We need a hexacopter cargo drone for operators who shuttle tools, spare parts and food to sites without a usable road. They own the machines, fly them all day and pay for every repair, so their own mechanics must be able to change a damaged arm or motor within an hour, with hand tools. Plan on 300 a year. It's a mid-priced working machine: money may go into what keeps it flying, but not into looks.

It has to lift 50 kg of goods in a closed hold. The usual carton is 450 x 320 x 250 mm, it's loaded while the drone stands on the ground, and it's tied down with 25 mm straps. With the full load I want at least 8 minutes of hover, with a fifth of the charge still left. Ready to fly but without cargo, it may weigh 70 kg at most. The landing pads are 4 m square, and everything has to stay inside that, blades included. For the road it must pack down without tools and stand on its own feet in a van bay 2 m long, 1 m wide and 1 m high. Fresh energy between flights should also go in by hand, with no single lift over 15 kg.

It works outdoors in wind, dust and light rain; the goods come wrapped. If one motor, or one energy source, drops out at full load, the drone may end its trip, but it must come down under control and not fall.

---

## What 50 kg asks of six rotors

The mass budget is 59 kg without cargo. Adding up the pieces gives about 63 kg, so I size the lift for 113 kg.

- **Hover:** 113 / 6 = 18.8 kgf a rotor.
- **Peak:** 37 kgf, or 363 N, on one rotor. This load sizes the arms.
- **Landing:** 3 g on two legs, 3 x 113 x 9.81 / 2 = 1.7 kN each.
- **Cargo:** 490 N on the floor.

## Choices that the pad and the van settle

| Question | Chosen | Rejected, and why |
|---|---|---|
| Propeller | 43 inch | 32 inch: hover current rises by about 43/32, to 376 A, and 48 Ah then lasts 7.7 min. 52 inch: with the same tip gap it spans 2 x 1,409 + 1,321 = 4,139 mm, off the pad |
| Side arms | swing alongside the body | Folding down: 959 mm from fold to tip, but the arms are only 635 mm above the ground |
| Nose and tail arms | fold down | Swinging out square to the body: with the pin beside the tube they reach 41 + 537 = 578 mm from the centre line, and half the van bay is 500 |
| Energy | two 30 Ah packs in parallel | One of 60 Ah: a 23 kg lift, and one fault cuts everything |
| Arm lock | lever with a spring-loaded dead centre | Threaded collar: several turns on each of six arms, and no clear sign that it is home |

The rotors stand about 1,205 mm from the centre. The side rotors are 1,180 mm apart, which leaves 88 mm between blade tips.

The end folds sit 724 mm out. Folded, the motor hangs about 50 mm over the ground, so a fold 60 mm nearer the body would put it on the floor.

The side hinges lean by 8 degrees. Where two folded arms pass, one tube clears the other by about 20 mm; with upright hinges they would meet.

## Drive and current

A direct-drive outrunner sustains an estimated 10 N m, which gives 21 kgf. Loaded hover needs about 9 N m, and slightly more at 15 degrees of lean. Peak torque is 17 N m. The shaft runs in two 6001 bearings, whose static rating is about 2.4 kN; along the shaft one bears about a quarter of that, against 363 N of thrust. There is no reducer.

Hover takes about 47 A a motor, 280 A in all. Each pack gives 270 A, or 350 A for 3 s. Each arm has its own throttle line, and holes on the board for its own 125 A slow fuse, which isn't in the model yet; with it, a pinched lead costs one rotor.

## Arms that fold and must carry 324 N m

The tubes are carbon, 50 x 47 mm, with a section modulus of 2,690 mm³. Where a side tube leaves its socket, 363 N x 775 mm / 2,690 = 105 MPa. The weakest place is the antenna slot in the fixed stubs, at about 120 MPa before stress concentration. The tubes' layup isn't specified, so their strength there is still to be shown.

At the side fold the moment is 363 x 0.893 = 324 N m. A 16 mm pin takes it through two bushes whose middles are 25 mm apart: 13 kN each, or 41 MPa on 16 x 20 mm. The hollow pin bends at about 250 MPa, so it is hardened steel.

The open fold butts on an adjustable stop screw. A roller on the lever drops behind a plunger on disc springs: 1,500 N/mm x 0.7 mm = 1,050 N. I estimate that flight loads pull up to 700 N there. The roller must climb another 0.17 mm to open, and a separate catch holds the lever down.

## A frame round two packs

Two side beams and two cross beams, all 40 x 60 x 2 tube, meet in milled corners. An end arm twists its cross beam, which a closed tube resists well. The corners' tongues are screwed and bonded: about 5 kN on 1,300 mm² is 3.8 MPa. The price is that a bent frame is replaced whole.

The packs drop in between the side beams. The distribution board sits between the packs, with the flight controller above it on silicone dampers.

## The hold under the beams

Four rods hang the box from the side beams, and clamps tie its ends to the legs. Two ribs carry the floor, with strap slots beside them. On the door's side they unload into a 40 x 1.5 mm sill: 122 N x 174 mm / 392 mm³ = 54 MPa at its holes, at 1 g with the load in the middle. In a 3 g landing with the carton against the door it is 189 MPa, and 5052-H32 yields at about 193: the sill must become deeper or thicker, and the ribs be worked out for the same case. The door hinges at the bottom and opens down on to the feet.

## Materials and processes at 300 a year

| Pieces | Material | Process and what it asks |
|---|---|---|
| Beams, braces | 6061-T6 tube | sawn and drilled, windows milled; rivet nuts where the wall is too thin for threads |
| Corners, saddles, motor mounts, leg sockets | 6061-T6 | milled; inner corners get cutter radii |
| Fold halves, levers, hubs | 7075-T6 | milled; slits cut with a saw |
| Pins, rollers, plungers | 420 stainless | turned, hardened, ground |
| Landing frames | 6061-T6 tube | bent in T4, then aged; 60 mm bend radius |
| Box, tray, decks | 5052-H32 sheet | laser-cut and bent; wider rivet holes take up bend scatter |
| Shells, cover | ASA | injection moulded; 2 mm walls with draft |
| Collars, feet | EPDM | moulded, stretched on |
| Guides, lead clamps, catches | acetal | milled or cut, catches moulded |

Bought: drive sets wired to their controllers, blades, packs with sockets, carbon tubes, radars, radio, receivers, hinges and fasteners.

## Leads through the folds

Two power leads and one signal lead run inside each arm, with three turns of slack in the tube for folding. The plug's diagonal is 31.6 mm over its rounded corners and the narrowest grommet on its way is 34 mm, so an arm comes off with its wiring whole. Behind each plug a clamp takes the pull.

## Building and mending it

The end frames are built first, then joined by the side beams in a jig. Centre bay, lower shells, landing gear and box follow. The arms are built aside, pinned on and plugged in. Avionics, covers, propellers and packs close the job.

A blade comes off with the hub's top plate, after two M8 screws. A motor comes off with its controller and the arm's leads, which have no plug out there; the lamp's two thin leads have none either, and must be cut and joined again. For a motor, as for a whole arm, the centre cover and the avionics deck must come off first, because the plugs lie under them. That keeps the connectors dry; if it costs the hour, sealed plugs must go out to the motors.

## Against the brief

| Target | Verdict |
|---|---|
| 50 kg | not shown yet, with a thin margin: 11% of sustained torque to spare in hover, 8% at 15 degrees of lean. The motor's maker must confirm the 10 N m, or the stator must grow |
| Carton, straps | met: opening 512 x 284 mm, 385 mm deep inside; slots 30 mm long. They lie under the carton, so the straps are laid first |
| 8 min with a fifth left | to be tested; 48 Ah / 280 A = 10.3 min |
| 70 kg | met at about 63 kg, to be weighed |
| 4 m pad | met: 3.50 x 3.19 m over the blades |
| Van bay, no tools | met: about 1.78 x 0.81 x 0.89 m |
| Lifts under 15 kg | met: 11.5 kg a pack |
| One motor out | to be tested. With the opposite one throttled back, four carry 28 kgf each, above their sustained rating, and yaw can no longer be steered separately. Before release, the motors' time at that load must be worked out, and the controller must land without yaw control or the rotors be tilted to restore it |
| One pack out | to be tested. 270 A is just under loaded hover, so it sinks, with 350 A for 3 s to catch it. Either the packs must sustain more, or the sink rate must be worked out against what the legs bear |
| Wind, dust, light rain | to be tested; the box is slotted and lets rain in |
| Arm or motor in an hour | to be tested |
| Flying all day | not shown; fatigue of tubes, folds and blades has yet to be worked out |
| Middle price | not costed |

Three more weak spots: the floor ribs clear the ground by only 18.5 mm, so rough ground is out; the buyer has yet to say whether every pad is even. The landing legs still need a drop test. A new foot goes on only after the riveted tees are drilled off the legs, so the foot should be split and clamped on.

design.py (build123d, millimetres) builds the pieces and their assembly, and ends with product, the parts list, where each made piece names the folder of its shop programs. Its other words: bodies: what moves as one, the first standing still; joins: how the copies of a body hold; joints: a tree, each at 0 in the pose drawn; stops: copies that meet at the end of a range; followers: pushed along until they touch; springs: their two ends; cables: drawn only; order: each copy with the way it comes from, and how far; show: about six seconds of the product at work; limbs: a latch, tab or flap that bends as part of its piece; carries: the load of its use; yearly: how many are made in a year; spec: the ratings, loads, sizes and flows of such a product; drives: what moves each axis; tools: tool points with their payload; balances: it walks, flies, swims or balances. Part 1 of 4:

FILE: design.py
import math
from collections import defaultdict, namedtuple
from functools import cache

from build123d import *

# Cargo hexacopter. The nose points to -y. Pieces of the body are drawn for the quarter at +x, +y, with z = 0 on the arms' axes.

# Layout
ARM_Z = 635
SIDE_ROTOR = (1050, 590)
SIDE_SWEEP = 22  # side arms, from the x axis
SIDE_ARM = 893  # fold to rotor
END_ROTOR = 1205
END_FOLD = 724
SIDE_TURNS = {"rear left": (0, 0, 0), "rear right": (0, 180, 0), "front right": (0, 0, 180), "front left": (180, 0, 0)}  # one corner serves all four
SPIN = {"nose": 1, "front left": -1, "rear left": 1, "tail": -1, "rear right": 1, "front right": -1}  # 1: anticlockwise from above
PARKED = {"tail": 4, "rear right": -7}
FOLD_ROLL = 8  # the side hinges lean, so that one folded arm passes over the other
FOLDS_AFTER = {"rear left": "front left", "front right": "rear right"}  # the neighbour folds first, and lies over it

# Arm tubes and their clamps
TUBE_D, TUBE_BORE = 50, 47
TUBE_PAST = 52  # beyond the rotor's axis
SEAT_D, SHOULDER_D, SLEEVE_R = 50.1, 46, 27.5
BLEND = 8.5  # between a sleeve and its keels
LUG_W, LUG_OUT, PINCH_AT, PINCH_FROM_END = 16, 44, 37, (7, 18)
SLIT_W, SLIT_SAW, SLIT_OUT, SLIT_IN = 2, 80, 60, 14  # width; the saw's diameter, its way from the axis and from the end
RIVET_HOLE, RIVET_HEAD_HOLE = 4.1, 4.8  # the wider one lies under the head, and takes up the scatter of bent panels

# Folding joints: x runs along the arm from the joint's face, the lock lies at +y and the hinge at -y
LAND, PAD = 30, 31  # flats on the hinge's side and under the catch
# the pin and its place; radii of the knuckle's eye and the fork's ears; their widths; a bush's length; the folded stop's flat, from the pin; the swing
Hinge = namedtuple("Hinge", "pin at eye ear knuckle fork bush heel swing")
SIDE_HINGE = Hinge(pin=16, at=(-7, -46), eye=15, ear=14, knuckle=46, fork=66, bush=20, heel=(8, 12), swing=110)
END_HINGE = Hinge(pin=10, at=(-10, -41), eye=10, ear=10, knuckle=26, fork=38, bush=25, heel=(10, 15), swing=100)
KNUCKLE_PLAY, BUSH_WALL, BUSH_PRESS = 0.2, 1, 0.04
BRAKE_W, BRAKE_L, BRAKE_T, BRAKE_SINK = 10, 24, 4, 2  # a pad in the fork, which the eye's rim squeezes by 1
FOLD_GAP, STOP_AT, STOP_HEAD, STOP_SINK, STOP_L = 0.5, 32, (10, 4), 5, 10  # the open fold butts on a screw's head, which sets the lock
BASE_T, BASE_W, BASE_BOLT, BASE_SINK, BASE_BORE, PILOT_D, PILOT_L = 25, 60, 21, 15.5, 36, 42, 3
SOCKET_L, SOCKET_BLOCK, SOCKET_SEAT, SOCKET_RIVET = 118, 56, 38, 72
SLEEVE_L, SLEEVE_SEAT, SLEEVE_RIVET, SLEEVE_ROOT, SLEEVE_FORK = 78, 12, 44, 28, 36
LEVER_AT, LEVER_W, EAR_W, LEVER_PIN_D, LEVER_OPEN = (-9, 44), 26, 14, 6, 28
LEVER_WEB, LEVER_TOP, LEVER_UNDER, LEVER_LEDGE = 7.5, 10.5, 4, 6  # over the pivot
SIDE_LEVER_TIP, END_LEVER_TIP = (170, -8), (118, 3)
ROLLER_D, ROLLER_ARM = 11, 38
# The roller drops behind a hardened plunger, which disc springs press toward it from a post on the other half
POST_X, POST_TOP, POST_STEP = (6, 14), 50.5, 38
PLUNGER_D, PLUNGER_FLAT, PLUNGER_NOSE, PLUNGER_NECK, PLUNGER_STEM = 12, 6, 6, 6, 5  # the roller climbs 0.17 to leave the flat, so load draws the lever shut
DISC_D, DISC_BORE, DISC_T, DISC_CONE, DISC_NEST, DISC_SETS = 12.5, 6.2, 0.7, 0.3, 2, 4  # DIN 2093 A 12.5, nested in pairs
LOCK_SET, LOCK_SPARE = 0.7, 0.4  # how far the shut lever presses the discs, for 1,050 N, and how much further the plunger can go until its neck meets the well's floor
WELL_D, WELL_DEEP, WELL_POINT = 6.5, 1.5, 118  # a drilled well in the post: the neck stays in it when the lock is open, and so guides every disc
CATCH_AT, CATCH_W, CATCH_T, CATCH_FOOT, CATCH_BARB, CATCH_PLAY, CATCH_SCREWS, CATCH_OPEN = 70, 12, 1.6, 3, 1.8, 0.4, (46, 58), 9

# Drive pods: the rotor's axis is z, the arm comes from -x
MOUNT_L, MOUNT_TOP, MOUNT_PLATE, MOUNT_W, MOUNT_PITCH, MOUNT_RIVET = 78, 40, 6, 82, 24, 12
MOTOR_SCREWS = [(x, y) for x in (-17, 17) for y in (-34, 34)]
MOTOR_D, MOTOR_H, MOTOR_BASE_D, SHAFT_D = 120, 46, 88, 12
STATOR_D, STATOR_H, STATOR_Z = 111, 22, 23.5  # the stack and its middle
BEARING_D, BEARING_W, BEARING_Z = 28, 8, (4, 28)  # 6001
HUB_SCREWS = [(x, y) for x in (-10, 10) for y in (-10, 10)]
HUB_ARM_T, HUB_POST, HUB_POST_D, HUB_PLATE_T, HUB_WAIST = 10, (22.5, 11), 6, 4, 13
BLADE_AT, ROOT_R, ROOT_T, WASHER_D, WASHER_T = 45, 17, 14, 24, 1
WAVE_GAP, WAVE_FREE = 1, 1.6  # a wave spring's height, fitted and free
SPACER_D = 12  # a blade swings on it, and the pivot screw is drawn tight against it
HUB_H = HUB_ARM_T + WAVE_GAP + ROOT_T + 2 * WASHER_T
# from the pivot: leading edge, trailing edge, thickness, pitch angle; 43 x 14 inch
BLADE_ROWS = [(21, 15, -15, 11, 0), (41, 20, -23, 11, 8), (61, 25, -34, 10, 15), (81, 28, -40, 9, 17), (101, 30, -42, 9, 18), (141, 32, -42, 8, 16), (201, 32, -40, 7, 14),
              (261, 31, -36, 6, 12), (321, 28, -32, 5, 10), (381, 24, -28, 4.5, 9), (441, 18, -24, 3.5, 8), (481, 10, -21, 3, 7), (501, 2, -20, 2, 6)]
ESC_FROM, ESC_TO, ESC_W, ESC_UNDER, ESC_TOP, ESC_EAR_T = -200, -64, 52, 18, 52, 4
STRAP_AT, STRAP_L, STRAP_W = -168, 58, 70
STRAP_SCREWS = [(STRAP_AT + x, y) for x in (-22, 22) for y in (-30, 30)]
LEAD_SLOT, LEAD_SLOT_SIZE, ESC_GLAND = -108, (56, 22), 28  # where the leads leave the tube and enter the controller
PHASE_Y, PHASE_Z, PHASE_D = (-8, 0, 8), MOUNT_TOP + 3.5, 5
LAMP_D, LAMP_FROM, LAMP_TO, LAMP_SCREW = 54, 41, 66, 46

# Frame
BEAM_W, BEAM_H, BEAM_WALL = 40, 60, 2
BEAM_X, BEAM_END, CROSS_Y = 172, 215, 264
BEAM_IN, BEAM_OUT, CROSS_OUT = BEAM_X - BEAM_W / 2, BEAM_X + BEAM_W / 2, CROSS_Y + BEAM_W / 2
TONGUE_L, TONGUE_PLAY, CORNER_SLOT, CORNER_WEB = 40, 0.4, 42, 174  # the play is a bond line of 0.2 all round
SIDE_SCREWS, CROSS_SCREWS = [(x, 183) for x in (161, 171, 181)], [(x, CROSS_Y + y) for x in (122, 142) for y in (-9, 9)]  # in the tongues, above and below
SIDE_PORT, CROSS_PORT, PORT_D = (165, 201), (132, CROSS_Y), 3  # the epoxy that bonds a tongue goes in here, above and below
BEAM_SHORT = 0.5  # a sawn end stops short of the corner's shoulder, so that the jig sets the frame's size
BEAM_WINDOW = (148, 34)
SADDLE_W, SADDLE_EAR, SADDLE_T, SADDLE_L, SADDLE_RIVET, SADDLE_SINK = 88, 6, 8, 78, 36, 2
SADDLE_BOLTS = [(x, CROSS_Y + y) for x in (-32, 32) for y in (-13, 13)]
LEAD_WINDOW = (44, 24)
ANTENNA_Y, ANTENNA_D, ANTENNA_SEAT, MAST_L, ANTENNA_L, ANTENNA_CLAMP_W = 466, 24, 43, 39, 50, 24
MAST_STUD, LINING_FROM, LINING_L = 16.5, 20, 50
COLLAR_Y, COLLAR_D, COAX_Y = 411, 56, 382

# Battery bays: a pack's origin is the middle of the ledge that it hangs by
PACK_Y, PACK_SEAT, PACK_W, PACK_T, PACK_DROP, PACK_HEAD = 176, 37, 262, 124, 263, 70
PLUG_Y, PLUG_Z, SOCKET_LEG_X = CROSS_Y - PACK_Y, 28, 52
PLUG_GAP, LATCH_LEDGE, LATCH_PLAY = 1, 6, 1  # the pack lies on its guides alone, and hangs this far over its socket; its catch has as much play
FLOAT_D, FLOAT_FLANGE, SOCKET_FOOT, SOCKET_LEG_TOP = 9, 1.5, BEAM_H / 2 + 1 - PACK_SEAT + PLUG_GAP, 15  # rubber bushes let the socket find the plug, by 0.5 each way
POLE_BLADES, POLE_FINS, POLE_LUG = (11, 18, 25, 32, 39), (7.5, 14.5, 21.5, 28.5, 35.5, 42.5), (10, 5)  # of the plus pole
POLE_H, FIN_H = 12, 15  # the insulating fins stand over the blades, and keep fingers and tools off them
ROCKER_AT, ROCKER_OPEN, HANDLE_SCREWS = (112, 49), 9, [(x, y) for x in (-108, 108) for y in (-6, 14)]
GUIDE_W, GUIDE_IN, GUIDE_LOW, GUIDE_PLAY, GUIDE_SINK, GUIDE_LIP = 42, 126, -72, 0.3, 16, 4
GUIDE_SCREW_Y, GUIDE_SCREW_Z = 10, (-22, 22)  # above and below the leads' way through the beam
STRAP_Y, STRAP_SPAN, STRAP_D, STRAP_BEND, STRAP_DOWN, STRAP_THREAD = (113, 142), 48, 4, 5, 44, 14
ROD_D, ROD_X, ROD_Y, ROD_THREAD, ROD_PLATE_T = 16, 165, sum(STRAP_Y) / 2, 14, 6
ROD_FOOT_D, ROD_FOOT_T = 22, 3

# Centre bay and decks
TRAY_Y, TRAY_T, TRAY_RIVET_X, TRAY_RIVET_Y = 101.5, 1, 162, (-86, 0, 86)
BOARD_W, BOARD_L, BOARD_T, BOARD_POST, BOARD_PLUG = 150, 144, 3, 10, (14, 62)
BOARD_SCREW_X, BOARD_SCREW_Y, BOARD_BARE = 38, 64, 10  # no layer has copper within this circle round a screw
BOARD_SCREWS = [(x, y) for x in (-BOARD_SCREW_X, BOARD_SCREW_X) for y in (-BOARD_SCREW_Y, BOARD_SCREW_Y)]
TRAY_RIB_HALF, TRAY_RIB_GAUGE = 170, 12  # two angles under the board's posts span from beam to beam
TRAY_RIVETS, TRAY_RIB_RIVETS = [[(x, y) for x in (-TRAY_RIVET_X, TRAY_RIVET_X) for y in ys] for ys in (TRAY_RIVET_Y, (-BOARD_SCREW_Y, BOARD_SCREW_Y))]
# A row of sockets along +x; the other row is this one turned half round. Every plus pole of this row lies toward +y, every minus pole toward -y; in the other it is the reverse.
SIDE_PLUG_Y, END_PLUG_Y, TERMINAL_Y, PLUS, MINUS = 54, 20, -17, 1, -1
POWER_Y = (-SIDE_PLUG_Y, END_PLUG_Y, SIDE_PLUG_Y)
POWER_PITCH, POWER_PIN_X, POWER_HOLE, POWER_CONTACT = 15, 60, 6.2, 8
FUSE_X, FUSE_PITCH, FUSE_HOLE, THROTTLE_PLUG = 41.5, 12, 4, (0, -58)
FUSE_Y = [y - math.copysign(3, y) for y in POWER_Y]  # one for each arm
PLUG_X, PLUG_HIGH = POWER_PIN_X + 38, BOARD_POST + BOARD_T + 7.5  # a plug's back, and its leads' height over the tray
CLAMP_T, CLAMP_CAP, CLAMP_HALF, CLAMP_SCREW, CLAMP_GROOVES = 10, 6, 16.9, 13.7, (6.1, 2.8)  # the grooves squeeze the leads of 6.5 and 3
CLAMP_X = PLUG_X + 0.3 + CLAMP_T / 2
CLAMP_SCREWS = [(side * CLAMP_X, side * y + k * CLAMP_SCREW) for side in (-1, 1) for y in POWER_Y for k in (-1, 1)]
TERMINAL_PITCH, TERMINAL_HOLE, TERMINAL_H, RING_T, RING_L, RING_BARREL = 20, 8.2, 10, 2.5, 32, 10
SEAL_T, SEAL_SQUEEZE, SEAL_W, SEAL_Z = 2, 0.7, 10, (20, 26)
DECK_T, DECK_POST, DECK_POSTS = 1.5, 60, [(x, y) for x in (-138, 138) for y in (-85, 85)]  # the posts stand beside the tray's rivets
DECK_X, DECK_Y, DECK_FLANGE, DECK_SLOT_X, DECK_HOLE = 147, 94.5, 18, 120, (41, 62)
UNITS = {"Flight controller": (0, 0, 54, 80, 22), "CAN hub": (-76, 0, 44, 70, 16), "Power module": (76, 0, 44, 64, 18)}  # middle and size
# The flight controller's plate stands on four silicone dampers: 0.13 kg on 1.2 N/mm is 15 Hz, and the blades pass at 56 to 76 Hz; deck and board ring at about 100 Hz
DAMPER_H, DAMPER_D, DAMPER_HOLE, DAMPERS = 10, 13, 7, [(x, y) for x in (-22, 22) for y in (-48, 48)]
END_DECK_Z = -BEAM_H / 2 - SADDLE_EAR - DECK_T
END_UNIT, RADIO_UNIT, RADIO_WHIPS = (-96, 328, 56, 70, 24), (96, 328, 56, 70, 24), [(-18, 25), (18, 25)]
TAIL_WHIP, JACK_H = (-38, 363), 12  # the radio's second antenna hangs under the tail's deck, in the chin

# Shells: height, half width, front, corner radius
WALL, SHELL_BACK, WING_BACK, WING_X, SHELL_CROWN, NOTCH_Y, NOTCH_Z = 2, 241, 231, 141, 14, 319, 38
BAND_ROWS = [(0, 193, 411, 60), (22, 192, 410, 60)]
DOME_ROWS = [(22, 192, 410, 60), (42, 190, 404, 59), (62, 188, 396, 57), (80, 184, 386, 54), (95, 177, 373, 50), (106, 166, 358, 45), (112, 152, 342, 39), (115, 132, 323, 32)]
BELLY_ROWS = [(0, 193, 411, 60), (-22, 192, 410, 60), (-44, 189, 407, 59), (-64, 185, 401, 57), (-82, 178, 391, 53), (-96, 166, 377, 47), (-105, 149, 359, 40), (-110, 126, 336, 32)]
CHIN_ROWS = [(-50, 52, 300, 402), (-94, 60, 306, 396), (-128, 54, 314, 382)]  # height, half width, back, front
RECESS_X, RECESS_Y, LEDGE_X, SHELL_SCREW_X = 78, 302, 61, 69.5
CHANNEL_X, CHANNEL_Z, CHANNEL_SINK, THUMB_X, THUMB_Y, THUMB_Z = 28, 34, 2, 24, 316, 92
SHELL_SCREWS = [(x, CROSS_Y + y) for x in (-SHELL_SCREW_X, SHELL_SCREW_X) for y in (-9, 9)]
BELLY_SCREWS = [(-146, 356), (146, 356), (-110, 270), (110, 270)]
CHIN_SCREWS, CHIN_HOLE, CHIN_HOLE_D = [(-10, 342), (12, 342)], (0, 366), 12
COVER_X, COVER_Y, COVER_UNDER, COVER_TOP, COVER_SCREW = 150.8, 104, 14, 84, (105, 21)

# Landing gear
LEG_D, LEG_WALL, LEG_BEND, LEG_LEAN, LEG_RAKE = 25, 2, 60, 9, 21
SKID_X, SKID_Z, SKID_CORNER = 275, 19, 437  # SKID_CORNER: where leg and skid would meet
LEG_CLAMP_R, LEG_SEAT_D, LEG_LUG_W, LEG_LUG_OUT, LEG_PINCH = 15.5, 25.1, 14, 30, 24
LEG_SAW, LEG_SAW_OUT = 63, 39
LEG_TOP, LEG_SLEEVE, LEG_SOCKET_PINCH, LEG_EAR_X = 22, 68, -60, 204
LEG_SCREWS, LEG_EAR_Y, LEG_EAR_TOP = [(182, -9), (182, 9)], 174, 26  # beside the arm's hinge, where a straight key reaches them
HANGER_Z, HANGER_L, HANGER_T, HANGER_PINCH, HANGER_SCREWS = 370, 72, 7, (-24, 24), [(174, 386), (180, 345)]
BRACE_Z, BRACE_D, BRACE_WALL, TEE_L, TEE_R, TEE_D, TEE_SEAT, TEE_OUT, TEE_RIVET, TEE_PLAY = 191, 20, 1.5, 34, 16, 26, 22, 46, 35, 0.2
FOOT_FROM, FOOT_L = 256, 62
RADAR_HALF, RADAR_L, RADAR_SCREWS = 13, 48, [(-16, -15), (16, -15)]
SHELF_Z, SHELF_SCREWS = -35, [(-25, 44), (25, 44)]
CAMERA_X, CAMERA_Z, CAMERA_T, CAMERA_SCREWS = 30, 440, 3, (-7, 7)

# Cargo box
BOX_X, BOX_Y, BOX_UNDER, BOX_TOP = 194.5, 286, 37.5, 404
SHEET, SKIN = 1.5, 1  # floor and door; ends, side and lid
END_FLANGE, RIM_FLANGE, LID_FLANGE, FLOOR_FLANGE, SILL = 30, 22, 40, 25, 40
SLOT_ROWS, SLOT_PITCH, SLOT_W, SLOT_RUN, SLOT_RISE = (88, 170, 253, 335), 41, 11, 48, 38
RIM_RIVETS = [(x, BOX_Y - 13) for x in (-150, -50, 50, 150)]
SIDE_RIVETS = [(y, z) for y in (-BOX_Y + 18, BOX_Y - 18) for z in (90, 220, 350)]
SILL_RIVETS = [(y, z) for y in (-BOX_Y + 12, BOX_Y - 12) for z in (52, 68)]  # they hang the sill in the two ends, beside the door
TIE_X, TIE_Z, TIE_PITCH, TIE_HOLE = -44, 382, 15, 4  # two holes under an end's rim, for a cable tie
RAIL_Y, LID_RAIL_Z, FLOOR_RAIL_Z = (-210, -70, 70, 210), 384, 55
RIB_Y, RIB_X, RIB_SIZE, RIB_WALL, RIB_GAUGE, RIB_HALF = (-100, 100), (-182, -60, 60, 182), 20, 2, 11, 190
LASH_X, LASH_Y, LASH_SLOT = 120, 17, (30, 5)  # a 25 mm strap goes through a pair of slots and round the rib
DOOR_Y, DOOR_UNDER, DOOR_TOP = 266, 44, 372
HINGE_Y, HINGE_AT, HINGE_L, HINGE_HOLES, HINGE_REACH = (-212, 0, 212), (199, 37), 40, (-12, 12), 23
LATCH_Y, LATCH_Z, LATCH_T, LATCH_SCREWS = (-148, 148), 350, 10, [(-28, -24), (28, -24)]
BUTTON_T, BUTTON_W, BUTTON_R, BUTTON_REACH, BUTTON_TAIL, BUTTON_OPEN, BUTTON_BUSH = 3, 20, 14.5, 34, 28, 90, 8
BUTTON_STOP = (-BUTTON_W / 2 - 2.75,) * 2  # the head of an M3 screw ends the quarter turn both ways
DETENT_AT, DETENT_HOLE = (0, -10), 3
CLIP_Z, RADAR_LEAD_D = (211, 294), 5  # the radars' sheathed lead
KEEPER_Z, KEEPER_SCREWS, KEEPER_HALF, KEEPER_PLAY, KEEPER_RAMP = 392, (-11, 11), 19, 0.2, 2

# Ball plunger M6 x 14, the turn buttons' detent
BALL_PLUNGER_D = 6  # thread, M
BALL_PLUNGER_L = 14  # body length, without the nose
BALL_PLUNGER_NOSE = 3.5  # ball diameter
BALL_PLUNGER_S = 1  # stroke; the nose stands out as far
BALL_PLUNGER_SLOT = 1  # screwdriver slot's width; 0 with a hexagon socket
BALL_PLUNGER_HEX = 0  # hexagon socket across flats; 0 with a slot
BALL_PLUNGER_DEEP = 1.2  # depth of the slot or socket

# Metric threads
PITCH = {3: 0.5, 4: 0.7, 5: 0.8, 6: 1.0, 8: 1.25, 12: 1.75}
CORE = {3: 2.5, 4: 3.3, 5: 4.2, 6: 5.0, 8: 6.8, 12: 10.2}
CLEAR = {3: 3.4, 4: 4.5, 5: 5.5, 6: 6.6, 8: 9.0}
CLINCH = {3: (4.2, 6.3, 1.5), 4: (5.4, 7.9, 2)}  # shank, body, height
RIVET_NUT_HOLE = 6

X, Y, Z = Vector(1, 0, 0), Vector(0, 1, 0), Vector(0, 0, 1)
UP, DOWN = (Align.CENTER, Align.CENTER, Align.MIN), (Align.CENTER, Align.CENTER, Align.MAX)


def sin(degrees):
    return math.sin(math.radians(degrees))


def cos(degrees):
    return math.cos(math.radians(degrees))


def meets(a, b, reach):
    """The angle d at which a cos d - b sin d has fallen to reach: where a turning flank meets a round stop."""
    return math.degrees(math.acos(reach / math.hypot(a, b)) - math.atan2(b, a))


def at(frame, *point):
    return (frame * Pos(*point)).position


def way(frame, direction):
    return at(frame, *direction) - frame.position


SIDE_JOINT = Pos(SIDE_ROTOR[0] - SIDE_ARM * cos(SIDE_SWEEP), SIDE_ROTOR[1] - SIDE_ARM * sin(SIDE_SWEEP)) * Rot(0, 0, SIDE_SWEEP) * Rot(FOLD_ROLL, 0, 0)
CORNER_FACE = SIDE_JOINT * Pos(-BASE_T, 0, 0)
BASE_BOLTS = [(y, z) for y in (-BASE_BOLT, BASE_BOLT) for z in (-BASE_BOLT, BASE_BOLT)]
BLADE_OPEN = 90 + meets(BLADE_AT - HUB_POST[0], HUB_POST[1], ROOT_R + HUB_POST_D / 2)  # the neck meets a post of the hub
DOOR_OPEN = 90 + meets(HINGE_AT[1] - SKID_Z, SKID_X - HINGE_AT[0], SKID_Z - (HINGE_AT[0] - BOX_X - SHEET))  # the door lies on the feet
LEG_WAY = Vector(-sin(LEG_LEAN) * cos(LEG_RAKE), -sin(LEG_RAKE), cos(LEG_LEAN) * cos(LEG_RAKE))


def on_leg(z):
    """The frame on the leg's axis at that height over the floor: its z runs up the leg, its x points outward."""
    return Plane(Vector(SKID_X, SKID_CORNER, SKID_Z) + LEG_WAY * ((z - SKID_Z) / LEG_WAY.Z), x_dir=X - LEG_WAY * LEG_WAY.X, z_dir=LEG_WAY).location


SKID_PLANE = Plane((SKID_X, 0, SKID_Z), x_dir=Y, z_dir=(cos(LEG_LEAN), 0, sin(LEG_LEAN))).location
LEG_HEAD, HANGER_AT, TEE_AT = on_leg(ARM_Z - BEAM_H / 2), on_leg(HANGER_Z), on_leg(BRACE_Z)
BRACE_L, BRACE_RIVET = 2 * (TEE_AT.position.X - TEE_SEAT), TEE_AT.position.X - TEE_RIVET
LEG_L = (LEG_HEAD.position.Z - SKID_Z) / LEG_WAY.Z - LEG_TOP  # from SKID_CORNER
LID_TOP, FLOOR_UNDER, BOX_RAIL = BOX_TOP - SKIN, BOX_UNDER + SKIN, BOX_Y - END_FLANGE - 1
ROD_L = ARM_Z - BEAM_H / 2 - ROD_PLATE_T - ROD_FOOT_T - LID_TOP
PLUG_LEVEL = PLUG_HIGH - BEAM_H / 2


# ---------------------------------------------------------------- features that many pieces share

def round_off(radius, *points):
    """Rounds the corners of the sketch that lie nearest to the points."""
    fillet([min(vertices(), key=lambda v: math.dist((v.X, v.Y), p)) for p in points], radius)


def outline(*corners, mode=Mode.ADD):
    """A polygon in the sketch; a third number is that corner's radius."""
    points = [c[:2] for c in corners]
    if sum(a[0] * b[1] - a[1] * b[0] for a, b in zip(points, points[1:] + points[:1])) < 0:
        points.reverse()
    Polygon(*points, align=None, mode=mode)
    for radius in sorted({c[2] for c in corners if len(c) > 2}):
        round_off(radius, *[c[:2] for c in corners if c[2:] == (radius,)])


def slab(xs, ys, zs, mode=Mode.ADD):
    with Locations((sum(xs) / 2, sum(ys) / 2, sum(zs) / 2)):
        Box(abs(xs[1] - xs[0]), abs(ys[1] - ys[0]), abs(zs[1] - zs[0]), mode=mode)


def rod(d, length, along, *points, mode=Mode.ADD):
    with Locations(*[Plane(p, z_dir=along).location for p in points]):
        Cylinder(d / 2, length, align=UP, mode=mode)


def drill(d, depth, along, *points):
    rod(d, depth, along, *points, mode=Mode.SUBTRACT)


def tap(m, depth, along, *points):
    """A blind thread, drilled three pitches deeper."""
    drill(m, depth, along, *points)
    drill(CORE[m], depth + 3 * PITCH[m], along, *points)


def seat(d, depth, along, *points, lead=0.6):
    """A bore with a lead-in chamfer."""
    drill(d, depth, along, *points)
    with Locations(*[Plane(p, z_dir=along).location for p in points]):
        Cone(d / 2 + lead, d / 2, lead, align=UP, mode=Mode.SUBTRACT)


def pinch(width, along, *points):
    """M4 across a slit lug: clear in the near half, tapped in the far one. The points lie in the slit."""
    drill(CLEAR[4], width / 2, -along, *points)
    drill(4, width / 2, along, *points)


def keeled(radius, keels, blend):
    """A sleeve's section: a disc with keels (reach along the sketch's x, width), blended in."""
    with BuildSketch() as section:
        Circle(radius)
        for reach, width in keels:
            with Locations((reach / 2, 0)):
                Rectangle(abs(reach), width)
        round_off(blend, *[(math.copysign(math.sqrt(radius ** 2 - width ** 2 / 4), reach), side * width / 2) for reach, width in keels for side in (-1, 1)])
    return section.sketch


def saw_cut(saw, start, end):
    """What a slitting saw takes on its way from start to end."""
    with BuildSketch() as cut:
        SlotCenterPoint(((start[0] + end[0]) / 2, (start[1] + end[1]) / 2), end, saw)
    return cut.sketch


def slit_sleeve(end):
    """The slit and the pinch screws' holes in the lug at the end of a tube's sleeve."""
    out = math.copysign(1, end)
    extrude(saw_cut(SLIT_SAW, (end - out * SLIT_IN, -SLIT_OUT), (end + out * SLIT_SAW, -SLIT_OUT)), amount=SLIT_W / 2, both=True, mode=Mode.SUBTRACT)
    pinch(LUG_W, -Z, *[(end - out * back, -PINCH_AT, 0) for back in PINCH_FROM_END])


def tapered(sketch, z0, z1, draft):
    """A prism from z0 to z1 that narrows by the draft (a negative one widens it)."""
    with BuildPart() as prism:
        extrude(Pos(0, 0, z0) * sketch, amount=abs(z1 - z0), dir=Z * math.copysign(1, z1 - z0), taper=draft)
    return prism.part


def rounded_box(xs, ys, radius):
    with BuildSketch() as plan:
        with Locations((sum(xs) / 2, sum(ys) / 2)):
            RectangleRounded(abs(xs[1] - xs[0]), abs(ys[1] - ys[0]), radius)
    return plan.sketch


def bend_section(corner, first, second, thickness):
    """A sheet's section round one right-angled bend of radius 1 t: the outer corner, and the ends of the two legs on the outside."""
    corner, first, second = Vector(corner), Vector(first), Vector(second)
    a, b = (first - corner).normalized() * thickness, (second - corner).normalized() * thickness
    with BuildSketch() as section:
        outline((corner.X, corner.Y, 2 * thickness), *[(p.X, p.Y) for p in (first, first + b)], ((corner + a + b).X, (corner + a + b).Y, thickness), *[(p.X, p.Y) for p in (second + a, second)])
    return section.sketch


# ---------------------------------------------------------------- frame

def beam(plane, half):
    with BuildPart() as tube:
        with BuildSketch(plane):
            RectangleRounded(BEAM_W, BEAM_H, 1)
            Rectangle(BEAM_W - 2 * BEAM_WALL, BEAM_H - 2 * BEAM_WALL, mode=Mode.SUBTRACT)
        extrude(amount=half, both=True)
    return tube.part


def make_side_beam():
    with BuildPart() as part:
        add(beam(Plane.XZ, BEAM_END - BEAM_SHORT))
        with BuildSketch(Plane.YZ):
            RectangleRounded(*BEAM_WINDOW, 10)  # the leads' way into the centre bay
        extrude(amount=-BEAM_W, mode=Mode.SUBTRACT)
        for side in (-1, 1):
            drill(CLEAR[5], BEAM_H, -Z, *[(x - BEAM_X, side * y, BEAM_H / 2) for x, y in SIDE_SCREWS])
            drill(PORT_D, BEAM_H, -Z, (SIDE_PORT[0] - BEAM_X, side * SIDE_PORT[1], BEAM_H / 2))
            drill(CLEAR[6], BEAM_WALL, -X, *[(BEAM_W / 2, side * y, z) for y, z in LEG_SCREWS])
            drill(RIVET_NUT_HOLE, BEAM_WALL, X, *[(-BEAM_W / 2, side * (PACK_Y - GUIDE_SCREW_Y), z) for z in GUIDE_SCREW_Z])
        drill(RIVET_HOLE, BEAM_WALL, Z, *[(x - BEAM_X, y, -BEAM_H / 2) for x, y in TRAY_RIVETS + TRAY_RIB_RIVETS if x > 0])
    return part.part


def make_cross_beam():
    with BuildPart() as part:
        add(beam(Plane.YZ, BEAM_IN - BEAM_SHORT))
        drill(BASE_BORE, BEAM_WALL, -Y, (0, BEAM_W / 2, 0))
        with BuildSketch():
            RectangleRounded(*LEAD_WINDOW, 6)
        extrude(amount=BEAM_H, mode=Mode.SUBTRACT)
        drill(CLEAR[5], BEAM_H, -Z, *[(x, y - CROSS_Y, BEAM_H / 2) for x, y in SADDLE_BOLTS], *[(side * x, y - CROSS_Y, BEAM_H / 2) for x, y in CROSS_SCREWS for side in (-1, 1)])
        drill(PORT_D, BEAM_H, -Z, *[(side * CROSS_PORT[0], CROSS_PORT[1] - CROSS_Y, BEAM_H / 2) for side in (-1, 1)])
        drill(RIVET_NUT_HOLE, BEAM_WALL, -Z, *[(x, y - CROSS_Y, BEAM_H / 2) for x, y in SHELL_SCREWS], *[(side * SOCKET_LEG_X, 0, BEAM_H / 2) for side in (-1, 1)])
    return part.part


def make_corner():
    wide, high = BEAM_W / 2 - BEAM_WALL - TONGUE_PLAY / 2, BEAM_H / 2 - BEAM_WALL - TONGUE_PLAY / 2
    face, inward = CORNER_FACE.position, -way(CORNER_FACE, X)
    slant = lambda y: (face.X - (y - face.Y) * sin(SIDE_SWEEP) / cos(SIDE_SWEEP), y)
    with BuildPart() as part:
        with BuildSketch():
            outline((BEAM_IN, BEAM_END), (*slant(BEAM_END), 2), slant(CROSS_OUT), (BEAM_IN, CROSS_OUT))
        extrude(amount=BEAM_H / 2, both=True)
        slab((BEAM_X - wide, BEAM_X + wide), (BEAM_END - TONGUE_L, BEAM_END), (-high, high))  # tongues, into the two beams
        slab((BEAM_IN - TONGUE_L, BEAM_IN), (CROSS_Y - wide, CROSS_Y + wide), (-high, high))
        slab((0, CORNER_WEB), (0, CROSS_OUT), (-CORNER_SLOT / 2, CORNER_SLOT / 2), Mode.SUBTRACT)
        drill(BASE_BORE, 55, inward, face)
        seat(PILOT_D + 0.1, PILOT_L + 0.5, inward, face)
        tap(6, 12, inward, *[at(CORNER_FACE, 0, y, z) for y, z in BASE_BOLTS])
        drill(5, BEAM_H, -Z, *[(x, y, BEAM_H / 2) for x, y in CROSS_SCREWS + SIDE_SCREWS[:2]])
        for side in (Z, -Z):
            tap(5, 10, -side, Vector(SIDE_SCREWS[2]) + side * high)
        drill(6, BEAM_OUT - CORNER_WEB, -X, *[(BEAM_OUT, y, z) for y, z in LEG_SCREWS])
    return part.part


def make_saddle():  # holds the nose or tail stub on the cross beam
    high = BEAM_H / 2 + SADDLE_EAR
    with BuildPart() as part:
        slab((-BEAM_W, SADDLE_T), (-SADDLE_W / 2, SADDLE_W / 2), (-high, high))
        slab((-BEAM_W, 0), (-SADDLE_W, SADDLE_W), (-(BEAM_H + TONGUE_PLAY) / 2, (BEAM_H + TONGUE_PLAY) / 2), Mode.SUBTRACT)
        extrude(Plane.YZ * keeled(SLEEVE_R, [(-LUG_OUT, LUG_W)], BLEND), amount=SADDLE_L)
        seat(SEAT_D, SADDLE_L - SADDLE_T, -X, (SADDLE_L, 0, 0))
        drill(SHOULDER_D, SADDLE_T, X, (0, 0, 0))
        with BuildSketch():
            with Locations((-BEAM_W / 2, 0)):
                RectangleRounded(*LEAD_WINDOW[::-1], 6)
        extrude(amount=high, mode=Mode.SUBTRACT)
        slit_sleeve(SADDLE_L)
        drill(CLEAR[5], 2 * high, -Z, *[(y - CROSS_OUT, x, high) for x, y in SADDLE_BOLTS])
        drill(10, SADDLE_SINK, -Z, *[(y - CROSS_OUT, x, high) for x, y in SADDLE_BOLTS])
        drill(RIVET_HOLE, 2 * SLEEVE_R, -Z, (SADDLE_RIVET, 0, SLEEVE_R))
    return part.part


def make_battery_guide():
    half = GUIDE_W / 2
    with BuildPart() as part:
        with BuildSketch(Plane.YZ.offset(GUIDE_IN)):
            outline((-half, GUIDE_LOW, 3), (half, GUIDE_LOW, 3), (half, PACK_SEAT - 10), (half - 4, PACK_SEAT), (4 - half, PACK_SEAT), (-half, PACK_SEAT - 10))
            for zs in ((-14, 14), (GUIDE_LOW + 6, -30)):
                add(rounded_box((6 - half, half - 6), zs, 7), mode=Mode.SUBTRACT)
        extrude(amount=BEAM_IN + GUIDE_LIP - GUIDE_IN)
        slab((BEAM_IN, BEAM_OUT), (-GUIDE_W, GUIDE_W), (GUIDE_LOW, BEAM_H / 2), Mode.SUBTRACT)  # leaves a lip, which lies on the beam and sets the pack's height
        points = [Vector(GUIDE_IN, side * GUIDE_SCREW_Y, z) for side in (-1, 1) for z in GUIDE_SCREW_Z]  # two of the four serve, as it stands left or right
        drill(CLEAR[4], BEAM_W, X, *points)
        drill(8, GUIDE_SINK, X, *points)
        drill(10, 1.5, -X, *[p + X * (BEAM_IN - GUIDE_IN) for p in points])  # for the rivet nuts' flanges
    return part.part


def make_u_bolt():
    half, top = STRAP_SPAN / 2, BEAM_H / 2 + STRAP_D / 2
    with BuildPart() as part:
        with BuildLine(Plane.XZ) as path:
            FilletPolyline((-half, -STRAP_DOWN), (-half, top), (half, top), (half, -STRAP_DOWN), radius=STRAP_BEND)
        with BuildSketch(Plane.XY.offset(-STRAP_DOWN)):
            with Locations((-half, 0)):
                Circle(STRAP_D / 2)
        sweep(path=path.line)
    return part.part


def make_rod_plate():
    with BuildPart() as part:
        with BuildSketch():
            RectangleRounded(STRAP_SPAN + 14, STRAP_Y[1] - STRAP_Y[0] + 14, 6)
        extrude(amount=-ROD_PLATE_T)
        drill(CLEAR[4], ROD_PLATE_T, -Z, *[(side * STRAP_SPAN / 2, y - ROD_Y, 0) for side in (-1, 1) for y in STRAP_Y])
        with Locations((ROD_X - BEAM_X, 0, 0)):
            CounterSinkHole(CLEAR[5] / 2, 5.7, counter_sink_angle=90)  # ISO 10642 M5
    return part.part


def make_rod():
    with BuildPart() as part:
        Cylinder(ROD_D / 2, ROD_L, align=UP)
        chamfer(part.edges().filter_by(GeomType.CIRCLE), 0.5)
        tap(5, ROD_THREAD, Z, (0, 0, 0))
        tap(5, ROD_THREAD, -Z, (0, 0, ROD_L))
    return part.part


def make_tray():  # floor and bulkheads of the centre bay
    flat = TRAY_Y - 2 * TRAY_T
    with BuildPart() as part:
        with BuildSketch():
            RectangleRounded(2 * TRAY_RIVET_X + 20, 2 * flat - 4, 4)
        extrude(amount=-TRAY_T)
        for side in (-1, 1):
            extrude(Plane.YZ * bend_section((side * TRAY_Y, -TRAY_T), (0, -TRAY_T), (side * TRAY_Y, BEAM_H), TRAY_T), amount=BEAM_IN - SEAL_T + SEAL_SQUEEZE, both=True)
            drill(CLINCH[3][0], TRAY_T, -Y * side, *[(x, side * TRAY_Y, BEAM_H / 2 + COVER_SCREW[1]) for x in (-COVER_SCREW[0], COVER_SCREW[0])])
        for side in (-1, 1):  # the bulkheads step in under the cover
            slab((side * (COVER_X - WALL - 0.8), side * BEAM_IN), (-COVER_Y, COVER_Y), (BEAM_H / 2 + COVER_UNDER - 0.5, BEAM_H), Mode.SUBTRACT)
        drill(RIVET_HEAD_HOLE, TRAY_T, -Z, *[(x, y, 0) for x, y in TRAY_RIVETS + TRAY_RIB_RIVETS])
        drill(CLINCH[3][0], TRAY_T, -Z, *[(x, y, 0) for x, y in CLAMP_SCREWS])
        drill(CLEAR[3], TRAY_T, -Z, *[(x, y, 0) for x, y in BOARD_SCREWS])
        drill(CLEAR[4], TRAY_T, -Z, *[(x, y, 0) for x, y in DECK_POSTS])
        drill(2, TRAY_T, -Z, (-118, -90, 0), (118, 90, 0))  # drains, far from the board
    return part.part


def angle(half):
    """A length of 20 x 20 x 2 angle along x, its heel on the axis."""
    with BuildPart() as part:
        with BuildSketch(Plane.YZ):
            outline((0, 0), (RIB_SIZE, 0), (RIB_SIZE, RIB_WALL), (RIB_WALL, RIB_WALL), (RIB_WALL, RIB_SIZE), (0, RIB_SIZE))
        extrude(amount=half, both=True)
    return part.part


def make_tray_rib():
    with BuildPart() as part:
        add(angle(TRAY_RIB_HALF))
        for d, x, y in ((RIVET_HEAD_HOLE, TRAY_RIVET_X, BOARD_SCREW_Y), (CLEAR[3], BOARD_SCREW_X, BOARD_SCREW_Y), (7, CLAMP_X, SIDE_PLUG_Y + CLAMP_SCREW)):
            drill(d, RIB_WALL, Z, *[(side * x, TRAY_RIB_GAUGE + BOARD_SCREW_Y - y, 0) for side in (-1, 1)])
    return part.part


def lead_clamp(high):
    """One half of the clamp behind an arm's plug: it grips the three leads, and keeps the plug in its socket. The halves meet at y = 0."""
    with BuildPart() as part:
        with BuildSketch():
            outline((-CLAMP_HALF, 0), (CLAMP_HALF, 0), (CLAMP_HALF, high), (-CLAMP_HALF, high))
            for d, xs in zip(CLAMP_GROOVES, ((-POWER_PITCH / 2, POWER_PITCH / 2), (0,))):
                with Locations(*[(x, 0) for x in xs]):
                    Circle(d / 2, mode=Mode.SUBTRACT)
        extrude(amount=CLAMP_T / 2, both=True)
        drill(CLEAR[3], high, Y, *[(side * CLAMP_SCREW, 0, 0) for side in (-1, 1)])
    return part.part


def make_lead_clamp():
    return lead_clamp(PLUG_HIGH)


def make_clamp_cap():
    return lead_clamp(CLAMP_CAP)


def make_bay_seal():  # on the side beam, against the cover's side and the bulkheads' edges
    inner, outer, low = TRAY_Y - SEAL_W / 2, TRAY_Y + SEAL_W / 2, -BEAM_H / 2
    with BuildPart() as part:
        with BuildSketch():
            half = [(inner, SEAL_Z[0], 2), (inner, low), (outer, low), (outer, SEAL_Z[1])]
            outline(*half, *[(-c[0], *c[1:]) for c in half[::-1]])
        extrude(amount=SEAL_T)
    return part.part


def unit_screws(x, y, wide, long, high):
    return [(x, y + side * (long / 2 - 8)) for side in (-1, 1)]


def make_deck():  # a pan, with its four edges bent down
    short, low = 3 * DECK_T, DECK_T - DECK_FLANGE
    with BuildPart() as part:
        for side in (-1, 1):
            extrude(Plane.XZ * bend_section((side * DECK_X, DECK_T), (0, DECK_T), (side * DECK_X, low), DECK_T), amount=DECK_Y - short, both=True)
            extrude(Plane.YZ * bend_section((side * DECK_Y, DECK_T), (0, DECK_T), (side * DECK_Y, low), DECK_T), amount=DECK_X - short, both=True)
        with BuildSketch():
            with GridLocations(2 * DECK_HOLE[0], 2 * DECK_HOLE[1], 2, 2):  # the leads' ways down to the board
                RectangleRounded(16, 24, 6)
            with GridLocations(2 * DECK_SLOT_X, 0, 2, 1):  # and to the side beams
                RectangleRounded(18, 56, 6)
            for points, d in ((DECK_POSTS, CLEAR[4]), (DAMPERS, DAMPER_HOLE), (unit_screws(*UNITS["CAN hub"]) + unit_screws(*UNITS["Power module"]), CLEAR[3])):
                with Locations(*points):
                    Circle(d / 2)
        extrude(amount=DECK_T, mode=Mode.SUBTRACT)
    return part.part


def make_damped_plate():  # carries the flight controller
    with BuildPart() as part:
        with BuildSketch():
            RectangleRounded(*[2 * reach + 16 for reach in DAMPERS[-1]], 8)
            for points, d in ((DAMPERS, DAMPER_HOLE), (unit_screws(*UNITS["Flight controller"]), CLEAR[3])):
                with Locations(*points):
                    Circle(d / 2, mode=Mode.SUBTRACT)
        extrude(amount=DECK_T)
    return part.part


def make_end_deck():
    with BuildPart() as part:
        with BuildSketch():
            outline((-122, 246, 6), (122, 246, 6), (158, 340, 10), (158, 370, 10), (-158, 370, 10), (-158, 340, 10))
            with Locations((0, 328)):
                RectangleRounded(100, 56, 10, mode=Mode.SUBTRACT)
            with Locations(END_UNIT[:2], RADIO_UNIT[:2]):
                RectangleRounded(40, 38, 8, mode=Mode.SUBTRACT)
            for points, d in ((SADDLE_BOLTS, CLEAR[5]), (BELLY_SCREWS, CLINCH[4][0]), (unit_screws(*END_UNIT) + unit_screws(*RADIO_UNIT), CLEAR[3]), ([TAIL_WHIP], CLEAR[6])):
                with Locations(*points):
                    Circle(d / 2, mode=Mode.SUBTRACT)
        extrude(amount=DECK_T)
    return part.part


def make_distribution_board():
    with BuildPart() as part:
        with BuildSketch():
            Rectangle(BOARD_W, BOARD_L)
            with Locations(*BOARD_SCREWS):
                Circle(1.6, mode=Mode.SUBTRACT)
            for ys, pitch, hole in ((POWER_Y, POWER_PITCH, POWER_HOLE), ([TERMINAL_Y], TERMINAL_PITCH, TERMINAL_HOLE)):
                with Locations(*[(side * POWER_PIN_X, side * (y + pole * pitch / 2)) for side in (-1, 1) for y in ys for pole in (PLUS, MINUS)]):
                    Circle(hole / 2, mode=Mode.SUBTRACT)
            with Locations(*[(side * (FUSE_X + k * FUSE_PITCH / 2), side * y) for side in (-1, 1) for y in FUSE_Y for k in (-1, 1)]):
                Circle(FUSE_HOLE / 2, mode=Mode.SUBTRACT)
        extrude(amount=BOARD_T)
    return part.part


# ---------------------------------------------------------------- shells

def plan(z, half, front, radius):
    with BuildSketch(Plane.XY.offset(z)) as section:
        with BuildLine():
            Polyline((half, front - SHELL_CROWN), (half, 200), (-half, 200), (-half, front - SHELL_CROWN))
            ThreePointArc((-half, front - SHELL_CROWN), (0, front), (half, front - SHELL_CROWN))
        make_face()
        round_off(radius, (-half, front), (half, front))
    return section.sketch


def inset(rows, wall):
    """The rows one wall further in; the first keeps its height."""
    out = []
    for k, (z, half, front, radius) in enumerate(rows):
        a, b = rows[max(k - 1, 0)], rows[min(k + 1, len(rows) - 1)]
        slope = math.atan2((a[1] - b[1] + a[2] - b[2]) / 2, abs(b[0] - a[0])) if k < len(rows) - 1 or len(rows) == 2 else math.pi / 2
        sink = wall * math.sin(slope) * math.copysign(1, b[0] - a[0]) * (0 < k and len(rows) > 2)
        out.append((z - sink, half - wall * math.cos(slope), front - wall * math.cos(slope), radius - wall * math.cos(slope)))
    return out


@cache
def upper_body(wall=0):
    """The upper shell as a solid; with a wall, the room inside it."""
    back, wing, step = SHELL_BACK + wall, WING_BACK + wall, WING_X + wall / 2
    with BuildSketch() as behind:
        outline((-260, 150), (260, 150), (260, wing), (step + 6, wing), (step, back), (-step, back), (-step - 6, wing), (-260, wing))
    with BuildPart() as body:
        loft([plan(*row) for row in inset(BAND_ROWS, wall)])
        loft([plan(*row) for row in [inset(BAND_ROWS, wall)[-1], *inset(DOME_ROWS, wall)[1:]]])
        with BuildPart(mode=Mode.SUBTRACT):  # the channel that runs from the collar over the crown
            add(tapered(rounded_box((-CHANNEL_X - wall, CHANNEL_X + wall), (190, 430), 2), CHANNEL_Z - wall, 130, -1.5))
            loft([plan(*row) for row in [inset(BAND_ROWS, wall + CHANNEL_SINK)[-1], *inset(DOME_ROWS, wall + CHANNEL_SINK)[1:]]], mode=Mode.SUBTRACT)
        for side in (-1, 1):  # the brows over the arms' roots
            loft([Pos(0, 0, z) * rounded_box((side * 150, side * (out - wall)), (210, front - wall), 6 - wall) for z, out, front in ((0, 200, NOTCH_Y + 12), (NOTCH_Z + 9 - wall / 2, 198, NOTCH_Y + 10), (NOTCH_Z + 17 - wall, 186, NOTCH_Y + 4))], ruled=True)
        add(tapered(behind.sketch, -1, 130, -1.2), mode=Mode.SUBTRACT)
        add(tapered(rounded_box((-RECESS_X - wall, RECESS_X + wall), (200, RECESS_Y + wall), 8 + wall), BEAM_H / 2 + 1 + WALL - wall, 130, -1.5), mode=Mode.SUBTRACT)  # for the pack's plug
        add(tapered(rounded_box((-THUMB_X - wall, THUMB_X + wall), (200, THUMB_Y + wall), 10 + wall), THUMB_Z - wall, 130, -1.5), mode=Mode.SUBTRACT)  # and for the thumb on its catch
    return body.part


def stub_notch():
    with BuildPart() as notch:
        rod(COLLAR_D, 40, Y, (0, COLLAR_Y - 20, 0))
    return notch.part


@cache
def upper_openings():
    """What is left out of the upper shell's walls: for the frame, the arms' roots, the stub, the pack's socket and the screws."""
    with BuildPart() as openings:
        add(tapered(rounded_box((-260, 260), (150, NOTCH_Y), 2), 0, BEAM_H / 2 + 1, 1.5))
        for side in (-1, 1):
            add(tapered(rounded_box((side * 180, side * 260), (150, NOTCH_Y + 1), 2), 0, NOTCH_Z, 1.5))
        add(tapered(rounded_box((-LEDGE_X, LEDGE_X), (200, RECESS_Y - 4), 4), 0, BEAM_H / 2 + 1 + WALL, 0))
        rod(CLEAR[4], BEAM_H / 2 + 1 + WALL, Z, *[(x, y, 0) for x, y in SHELL_SCREWS])
        add(stub_notch())
    return openings.part


def make_upper_shell():
    with BuildPart() as part:
        add(upper_body())
        add(upper_body(WALL), mode=Mode.SUBTRACT)
        add(upper_openings(), mode=Mode.SUBTRACT)
    return part.part

@cache
def lower_body(wall=0):
    """The lower shell as a solid; with a wall, the room inside it."""
    with BuildPart() as body:
        loft([plan(*row) for row in inset(BELLY_ROWS, wall)])
        loft([Pos(0, 0, z + wall * (z == CHIN_ROWS[-1][0])) * rounded_box((wall - half, half - wall), (back + wall, front - wall), 14 - wall) for z, half, back, front in CHIN_ROWS])  # the chin
        for side in (-1, 1):  # the brows run on under the arms' roots
            loft([Pos(0, 0, z) * rounded_box((side * 150, side * (out - wall)), (210, front - wall), 6 - wall) for z, out, front in ((0, 200, NOTCH_Y + 12), (END_DECK_Z - 7 + wall / 2, 198, NOTCH_Y + 10), (END_DECK_Z - 15 + wall, 184, NOTCH_Y + 4))], ruled=True)
        add(tapered(rounded_box((-260, 260), (150, SHELL_BACK + 1 + wall), 2), 1, -140, -2), mode=Mode.SUBTRACT)
        with Locations(*[(x, y, END_DECK_Z - WALL + wall) for x, y in BELLY_SCREWS]):
            Cone(6.8 + wall, 4.6 + wall, 85, align=DOWN, mode=Mode.SUBTRACT)  # wells for the screws
    return body.part


@cache
def lower_openings():
    """What is left out of the lower shell's walls: for the frame, the stub, the screws and the sensors' leads."""
    with BuildPart() as openings:
        add(tapered(rounded_box((-260, 260), (150, NOTCH_Y), 2), 0, END_DECK_Z, 1.5))
        rod(CLEAR[4], WALL, -Z, *[(x, y, END_DECK_Z) for x, y in BELLY_SCREWS])
        rod(CLEAR[3], WALL, Z, *[(x, y, CHIN_ROWS[-1][0]) for x, y in CHIN_SCREWS])
        rod(CHIN_HOLE_D, WALL, Z, (*CHIN_HOLE, CHIN_ROWS[-1][0]))  # also the drain
        add(stub_notch())
    return openings.part


def make_lower_shell():
    with BuildPart() as part:
        add(lower_body())
        add(lower_body(WALL), mode=Mode.SUBTRACT)
        add(lower_openings(), mode=Mode.SUBTRACT)
    return part.part


@cache
def cover_body(wall=0):
    """The centre cover as a solid; with a wall, the room inside it."""
    lean, top = (COVER_TOP - COVER_UNDER) * sin(1.5), COVER_TOP - wall
    with BuildPart() as body:
        with BuildSketch(Plane.XZ):
            half = [(COVER_X - wall, COVER_UNDER), (COVER_X - wall - lean, top, 20 - wall), (26 + wall / 3, top, 8 - wall), (18 + wall / 3, top - 5, 5 + wall)]
            outline(*half, *[(-c[0], *c[1:]) for c in half[::-1]])
        extrude(amount=COVER_Y + 5, both=True)
        with BuildSketch(Plane.YZ):
            half = [(COVER_Y - wall, COVER_UNDER), (COVER_Y - wall - lean, top + 0.5, 6 - wall)]
            outline(*half, *[(-c[0], *c[1:]) for c in half[::-1]])
        extrude(amount=COVER_X + 5, both=True, mode=Mode.INTERSECT)
        for side in (-1, 1):  # room for the packs' displays
            add(tapered(rounded_box((-60 - wall, 60 + wall), (side * (COVER_Y - 10 - wall), side * (COVER_Y + 30)), 6 + wall), PACK_SEAT + 18 - wall, COVER_TOP + 1, -2), mode=Mode.SUBTRACT)
    return body.part


def make_centre_cover():
    with BuildPart() as part:
        add(cover_body())
        add(cover_body(WALL), mode=Mode.SUBTRACT)
        for side in (-1, 1):
            drill(CLEAR[3], 6, -Y * side, *[(x, side * (COVER_Y + 1), COVER_SCREW[1]) for x in (-COVER_SCREW[0], COVER_SCREW[0])])
    return part.part


COLLAR_BORE = TUBE_D - 1.2  # stretched over the stub
COLLAR_PROFILE = [(COLLAR_BORE / 2, -9), (30, -9), (30, -4), (COLLAR_D / 2, -4), (COLLAR_D / 2, 0.5), (30, 0.5), (30, 4), (27.5, 8), (COLLAR_BORE / 2, 8)]


def make_collar():  # closes the gap round the stub, and holds the shells' rims together
    with BuildPart() as part:
        with BuildSketch(Plane.XZ):
            outline(*COLLAR_PROFILE)
        revolve(axis=Axis.Z)
    return part.part


def make_antenna_clamp():
    half = ANTENNA_CLAMP_W / 2
    with BuildPart() as part:
        extrude(Plane.YZ * keeled(SLEEVE_R, [(-LUG_OUT, LUG_W), (ANTENNA_SEAT, ANTENNA_D)], BLEND), amount=half, both=True)
        seat(SEAT_D, ANTENNA_CLAMP_W, -X, (half, 0, 0))
        slab((-half, half), (-LUG_OUT, 0), (-SLIT_W / 2, SLIT_W / 2), Mode.SUBTRACT)
        pinch(LUG_W, -Z, (0, -PINCH_AT, 0))
        drill(12, ANTENNA_SEAT, Y, (0, 0, 0))
    return part.part


def make_mast():
    with BuildPart() as part:
        with BuildSketch(Plane.XZ):
            outline((0, -MAST_STUD), (5, -MAST_STUD), (6, 1 - MAST_STUD), (6, -3.5), (4.8, -3.5), (4.8, 0), (ANTENNA_D / 2, 0), (ANTENNA_D / 2, MAST_L - 0.5), (ANTENNA_D / 2 - 0.5, MAST_L), (0, MAST_L))
        revolve(axis=Axis.Z)
        drill(CORE[8], MAST_L + MAST_STUD, -Z, (0, 0, MAST_L))  # for the coaxial lead
        drill(8, 12, -Z, (0, 0, MAST_L))
    return part.part


# ---------------------------------------------------------------- folding joints

LOCK_HIGH = LEVER_AT[1] + LEVER_WEB
STACK_FREE = DISC_SETS * (DISC_NEST * DISC_T + DISC_CONE)
STACK_L = STACK_FREE - LOCK_SET
PLUNGER_HEAD = LEVER_AT[0] + ROLLER_ARM - ROLLER_D / 2 - POST_X[1] - STACK_L
PLUNGER_GRIP = STACK_FREE + POST_X[1] - POST_X[0]  # from the head to the clip, which keeps the discs just snug when the lock is open
WELL_SLOPE = math.tan(math.radians(90 - WELL_POINT / 2))  # of the well's floor, and of the neck's end that stops on it
WELL_AT = (POST_X[1], LEVER_AT[1], 0)
NECK_L = STACK_L - LOCK_SPARE + WELL_DEEP + (WELL_D - PLUNGER_NECK) / 2 * WELL_SLOPE


def pinch_corners(end):
    """A sleeve's side view along its pinch lug, toward the end."""
    out = math.copysign(1, end)
    return [(end - out * 37, -LAND, 5.5), (end - out * 25, -LUG_OUT, 3), (end, -LUG_OUT)]


def ear_corners():
    """The side view of the lever's ear, from the joint's face backward. Its top stops the shut lever, its slanted flat the open one."""
    x, y = LEVER_AT
    ridge = x - LEVER_WEB * math.tan(math.radians(LEVER_OPEN / 2))
    return [(0, y + LEVER_WEB, 2), (ridge, y + LEVER_WEB, 10), (ridge - 10 * cos(LEVER_OPEN), y + LEVER_WEB - 10 * sin(LEVER_OPEN))]


def post_corners():
    """The side view of the plunger's post, from the pad behind it to the joint's face."""
    front, back = POST_X
    return [(back, PAD, 5.5), (back, POST_TOP, 1), (front, POST_TOP, 2), (front, POST_STEP), (FOLD_GAP, POST_STEP)]


def knuckle_corners(hinge):
    """The knuckle's side view: round the eye, and on to the heel, whose flat lies on the other half's land when the arm is folded."""
    (x, y), lean = hinge.at, hinge.swing - 90
    gap = -y - LAND
    heel = [(x - gap * cos(lean) + along * sin(lean), y - gap * sin(lean) - along * cos(lean)) for along in hinge.heel]
    turn = hinge.swing + math.degrees(math.atan2(hinge.heel[0], gap) - math.acos(hinge.eye / math.hypot(hinge.heel[0], gap)))  # the round rim's angle
    return [(FOLD_GAP, y + hinge.eye), (x - hinge.eye * math.tan(math.radians(turn / 2)), y + hinge.eye, hinge.eye), *heel]


def lug_half(hinge, length, seat_at, rivet, root, root_section):
    """The half of a fold that has the knuckle, the plunger's post and the pad for the catch."""
    low = hinge.at[1] - hinge.eye
    with BuildPart() as part:
        extrude(Plane.YZ * keeled(SLEEVE_R, [(LOCK_HIGH, EAR_W), (-LUG_OUT, LUG_W)], BLEND), amount=length)
        extrude(Plane.YZ * root_section, amount=root)
        slab((-2 * hinge.eye, root), (low - hinge.eye, -LAND), (-hinge.knuckle / 2, hinge.knuckle / 2))
        with BuildSketch():
            outline(*knuckle_corners(hinge), (6, low, 8), (24, -LAND, 5.5), *pinch_corners(length), (length, PAD), *post_corners())
        extrude(amount=SLEEVE_R + 1, both=True, mode=Mode.INTERSECT)
        seat(hinge.pin + 2 * BUSH_WALL, hinge.knuckle, -Z, (*hinge.at, hinge.knuckle / 2), lead=0.4)
        seat(SEAT_D, length - seat_at, -X, (length, 0, 0))
        drill(SHOULDER_D, seat_at, X, (0, 0, 0))
        slit_sleeve(length)
        drill(PLUNGER_STEM, POST_X[1] - POST_X[0], X, (POST_X[0], LEVER_AT[1], 0))
        with BuildSketch(Plane(WELL_AT, x_dir=X, z_dir=Z)):
            outline((0, 0), (0, WELL_D / 2), (-WELL_DEEP, WELL_D / 2), (-WELL_DEEP - WELL_D / 2 * WELL_SLOPE, 0))
        revolve(axis=Axis(WELL_AT, X), mode=Mode.SUBTRACT)
        drill(3, PAD, Y, *[(x, 0, 0) for x in CATCH_SCREWS])
        drill(RIVET_HOLE, 2 * SLEEVE_R, -Z, (rivet, 0, SLEEVE_R))
    return part.part


def make_arm_socket():
    with BuildSketch() as block:
        outline((0, -SLEEVE_R), (0, SLEEVE_R), (-LAND, SLEEVE_R, 1), (-LAND, -SLEEVE_R, 1))
    return lug_half(SIDE_HINGE, SOCKET_L, SOCKET_SEAT, SOCKET_RIVET, SOCKET_BLOCK, block.sketch)


def make_inner_sleeve():
    return lug_half(END_HINGE, SLEEVE_L, SLEEVE_SEAT, SLEEVE_RIVET, SLEEVE_ROOT, keeled(SLEEVE_R, [(-LUG_OUT, END_HINGE.knuckle)], BLEND))


def brake_outline():
    with BuildSketch() as shape:
        SlotOverall(BRAKE_L, BRAKE_W, rotation=90)
    return shape.sketch


def brake_seat(hinge):
    return Plane((hinge.at[0], BRAKE_SINK - LAND, 0), x_dir=X, z_dir=-Y)


def make_brake_pad():  # its friction keeps a folded arm where it is put, and lets an end arm down gently
    with BuildPart() as part:
        extrude(brake_outline(), amount=BRAKE_T)
    return part.part


def fork_holes(hinge):
    half = (hinge.knuckle + KNUCKLE_PLAY) / 2
    slab((-SLEEVE_FORK - 4, hinge.ear), (hinge.at[1] - hinge.ear, -LAND), (-half, half), Mode.SUBTRACT)
    extrude(brake_seat(hinge) * brake_outline(), amount=BRAKE_SINK, mode=Mode.SUBTRACT)
    seat(hinge.pin, hinge.fork, -Z, (*hinge.at, hinge.fork / 2), lead=0.4)
    drill(LEVER_PIN_D, EAR_W, -Z, (*LEVER_AT, EAR_W / 2))
    drill(STOP_HEAD[0] + 0.5, STOP_SINK, -X, (0, STOP_AT, 0))
    tap(6, STOP_L + 1, -X, (-STOP_SINK, STOP_AT, 0))


def make_hinge_base():
    (x, y), ear, half, fork = SIDE_HINGE.at, SIDE_HINGE.ear, BASE_W / 2, SIDE_HINGE.fork / 2
    with BuildPart() as part:
        with BuildSketch(Plane.YZ.offset(x + ear)):
            upper = [(LOCK_HIGH, EAR_W / 2), (half, EAR_W / 2, 5.5), (half, half - 1, 6), (-LAND, fork), (y - ear, fork)]
            outline(*upper, *[(c[0], -c[1], *c[2:]) for c in upper[::-1]])
        extrude(amount=-BASE_T - x - ear)
        with BuildSketch():
            outline((-BASE_T, y - ear, ear), (x, y - ear), (0, y), *ear_corners(), (-BASE_T, LEVER_AT[1] - 8))
            with Locations((x, y)):
                Circle(ear)
            round_off(5.5, (0, y + ear))
        extrude(amount=fork, both=True, mode=Mode.INTERSECT)
        rod(PILOT_D, PILOT_L, -X, (-BASE_T, 0, 0))
        fork_holes(SIDE_HINGE)
        seat(BASE_BORE, BASE_T + PILOT_L, -X, (0, 0, 0), lead=1)
        drill(CLEAR[6], BASE_T, -X, *[(0, y, z) for y, z in BASE_BOLTS])
        drill(11, BASE_SINK, -X, *[(0, y, z) for y, z in BASE_BOLTS])
    return part.part
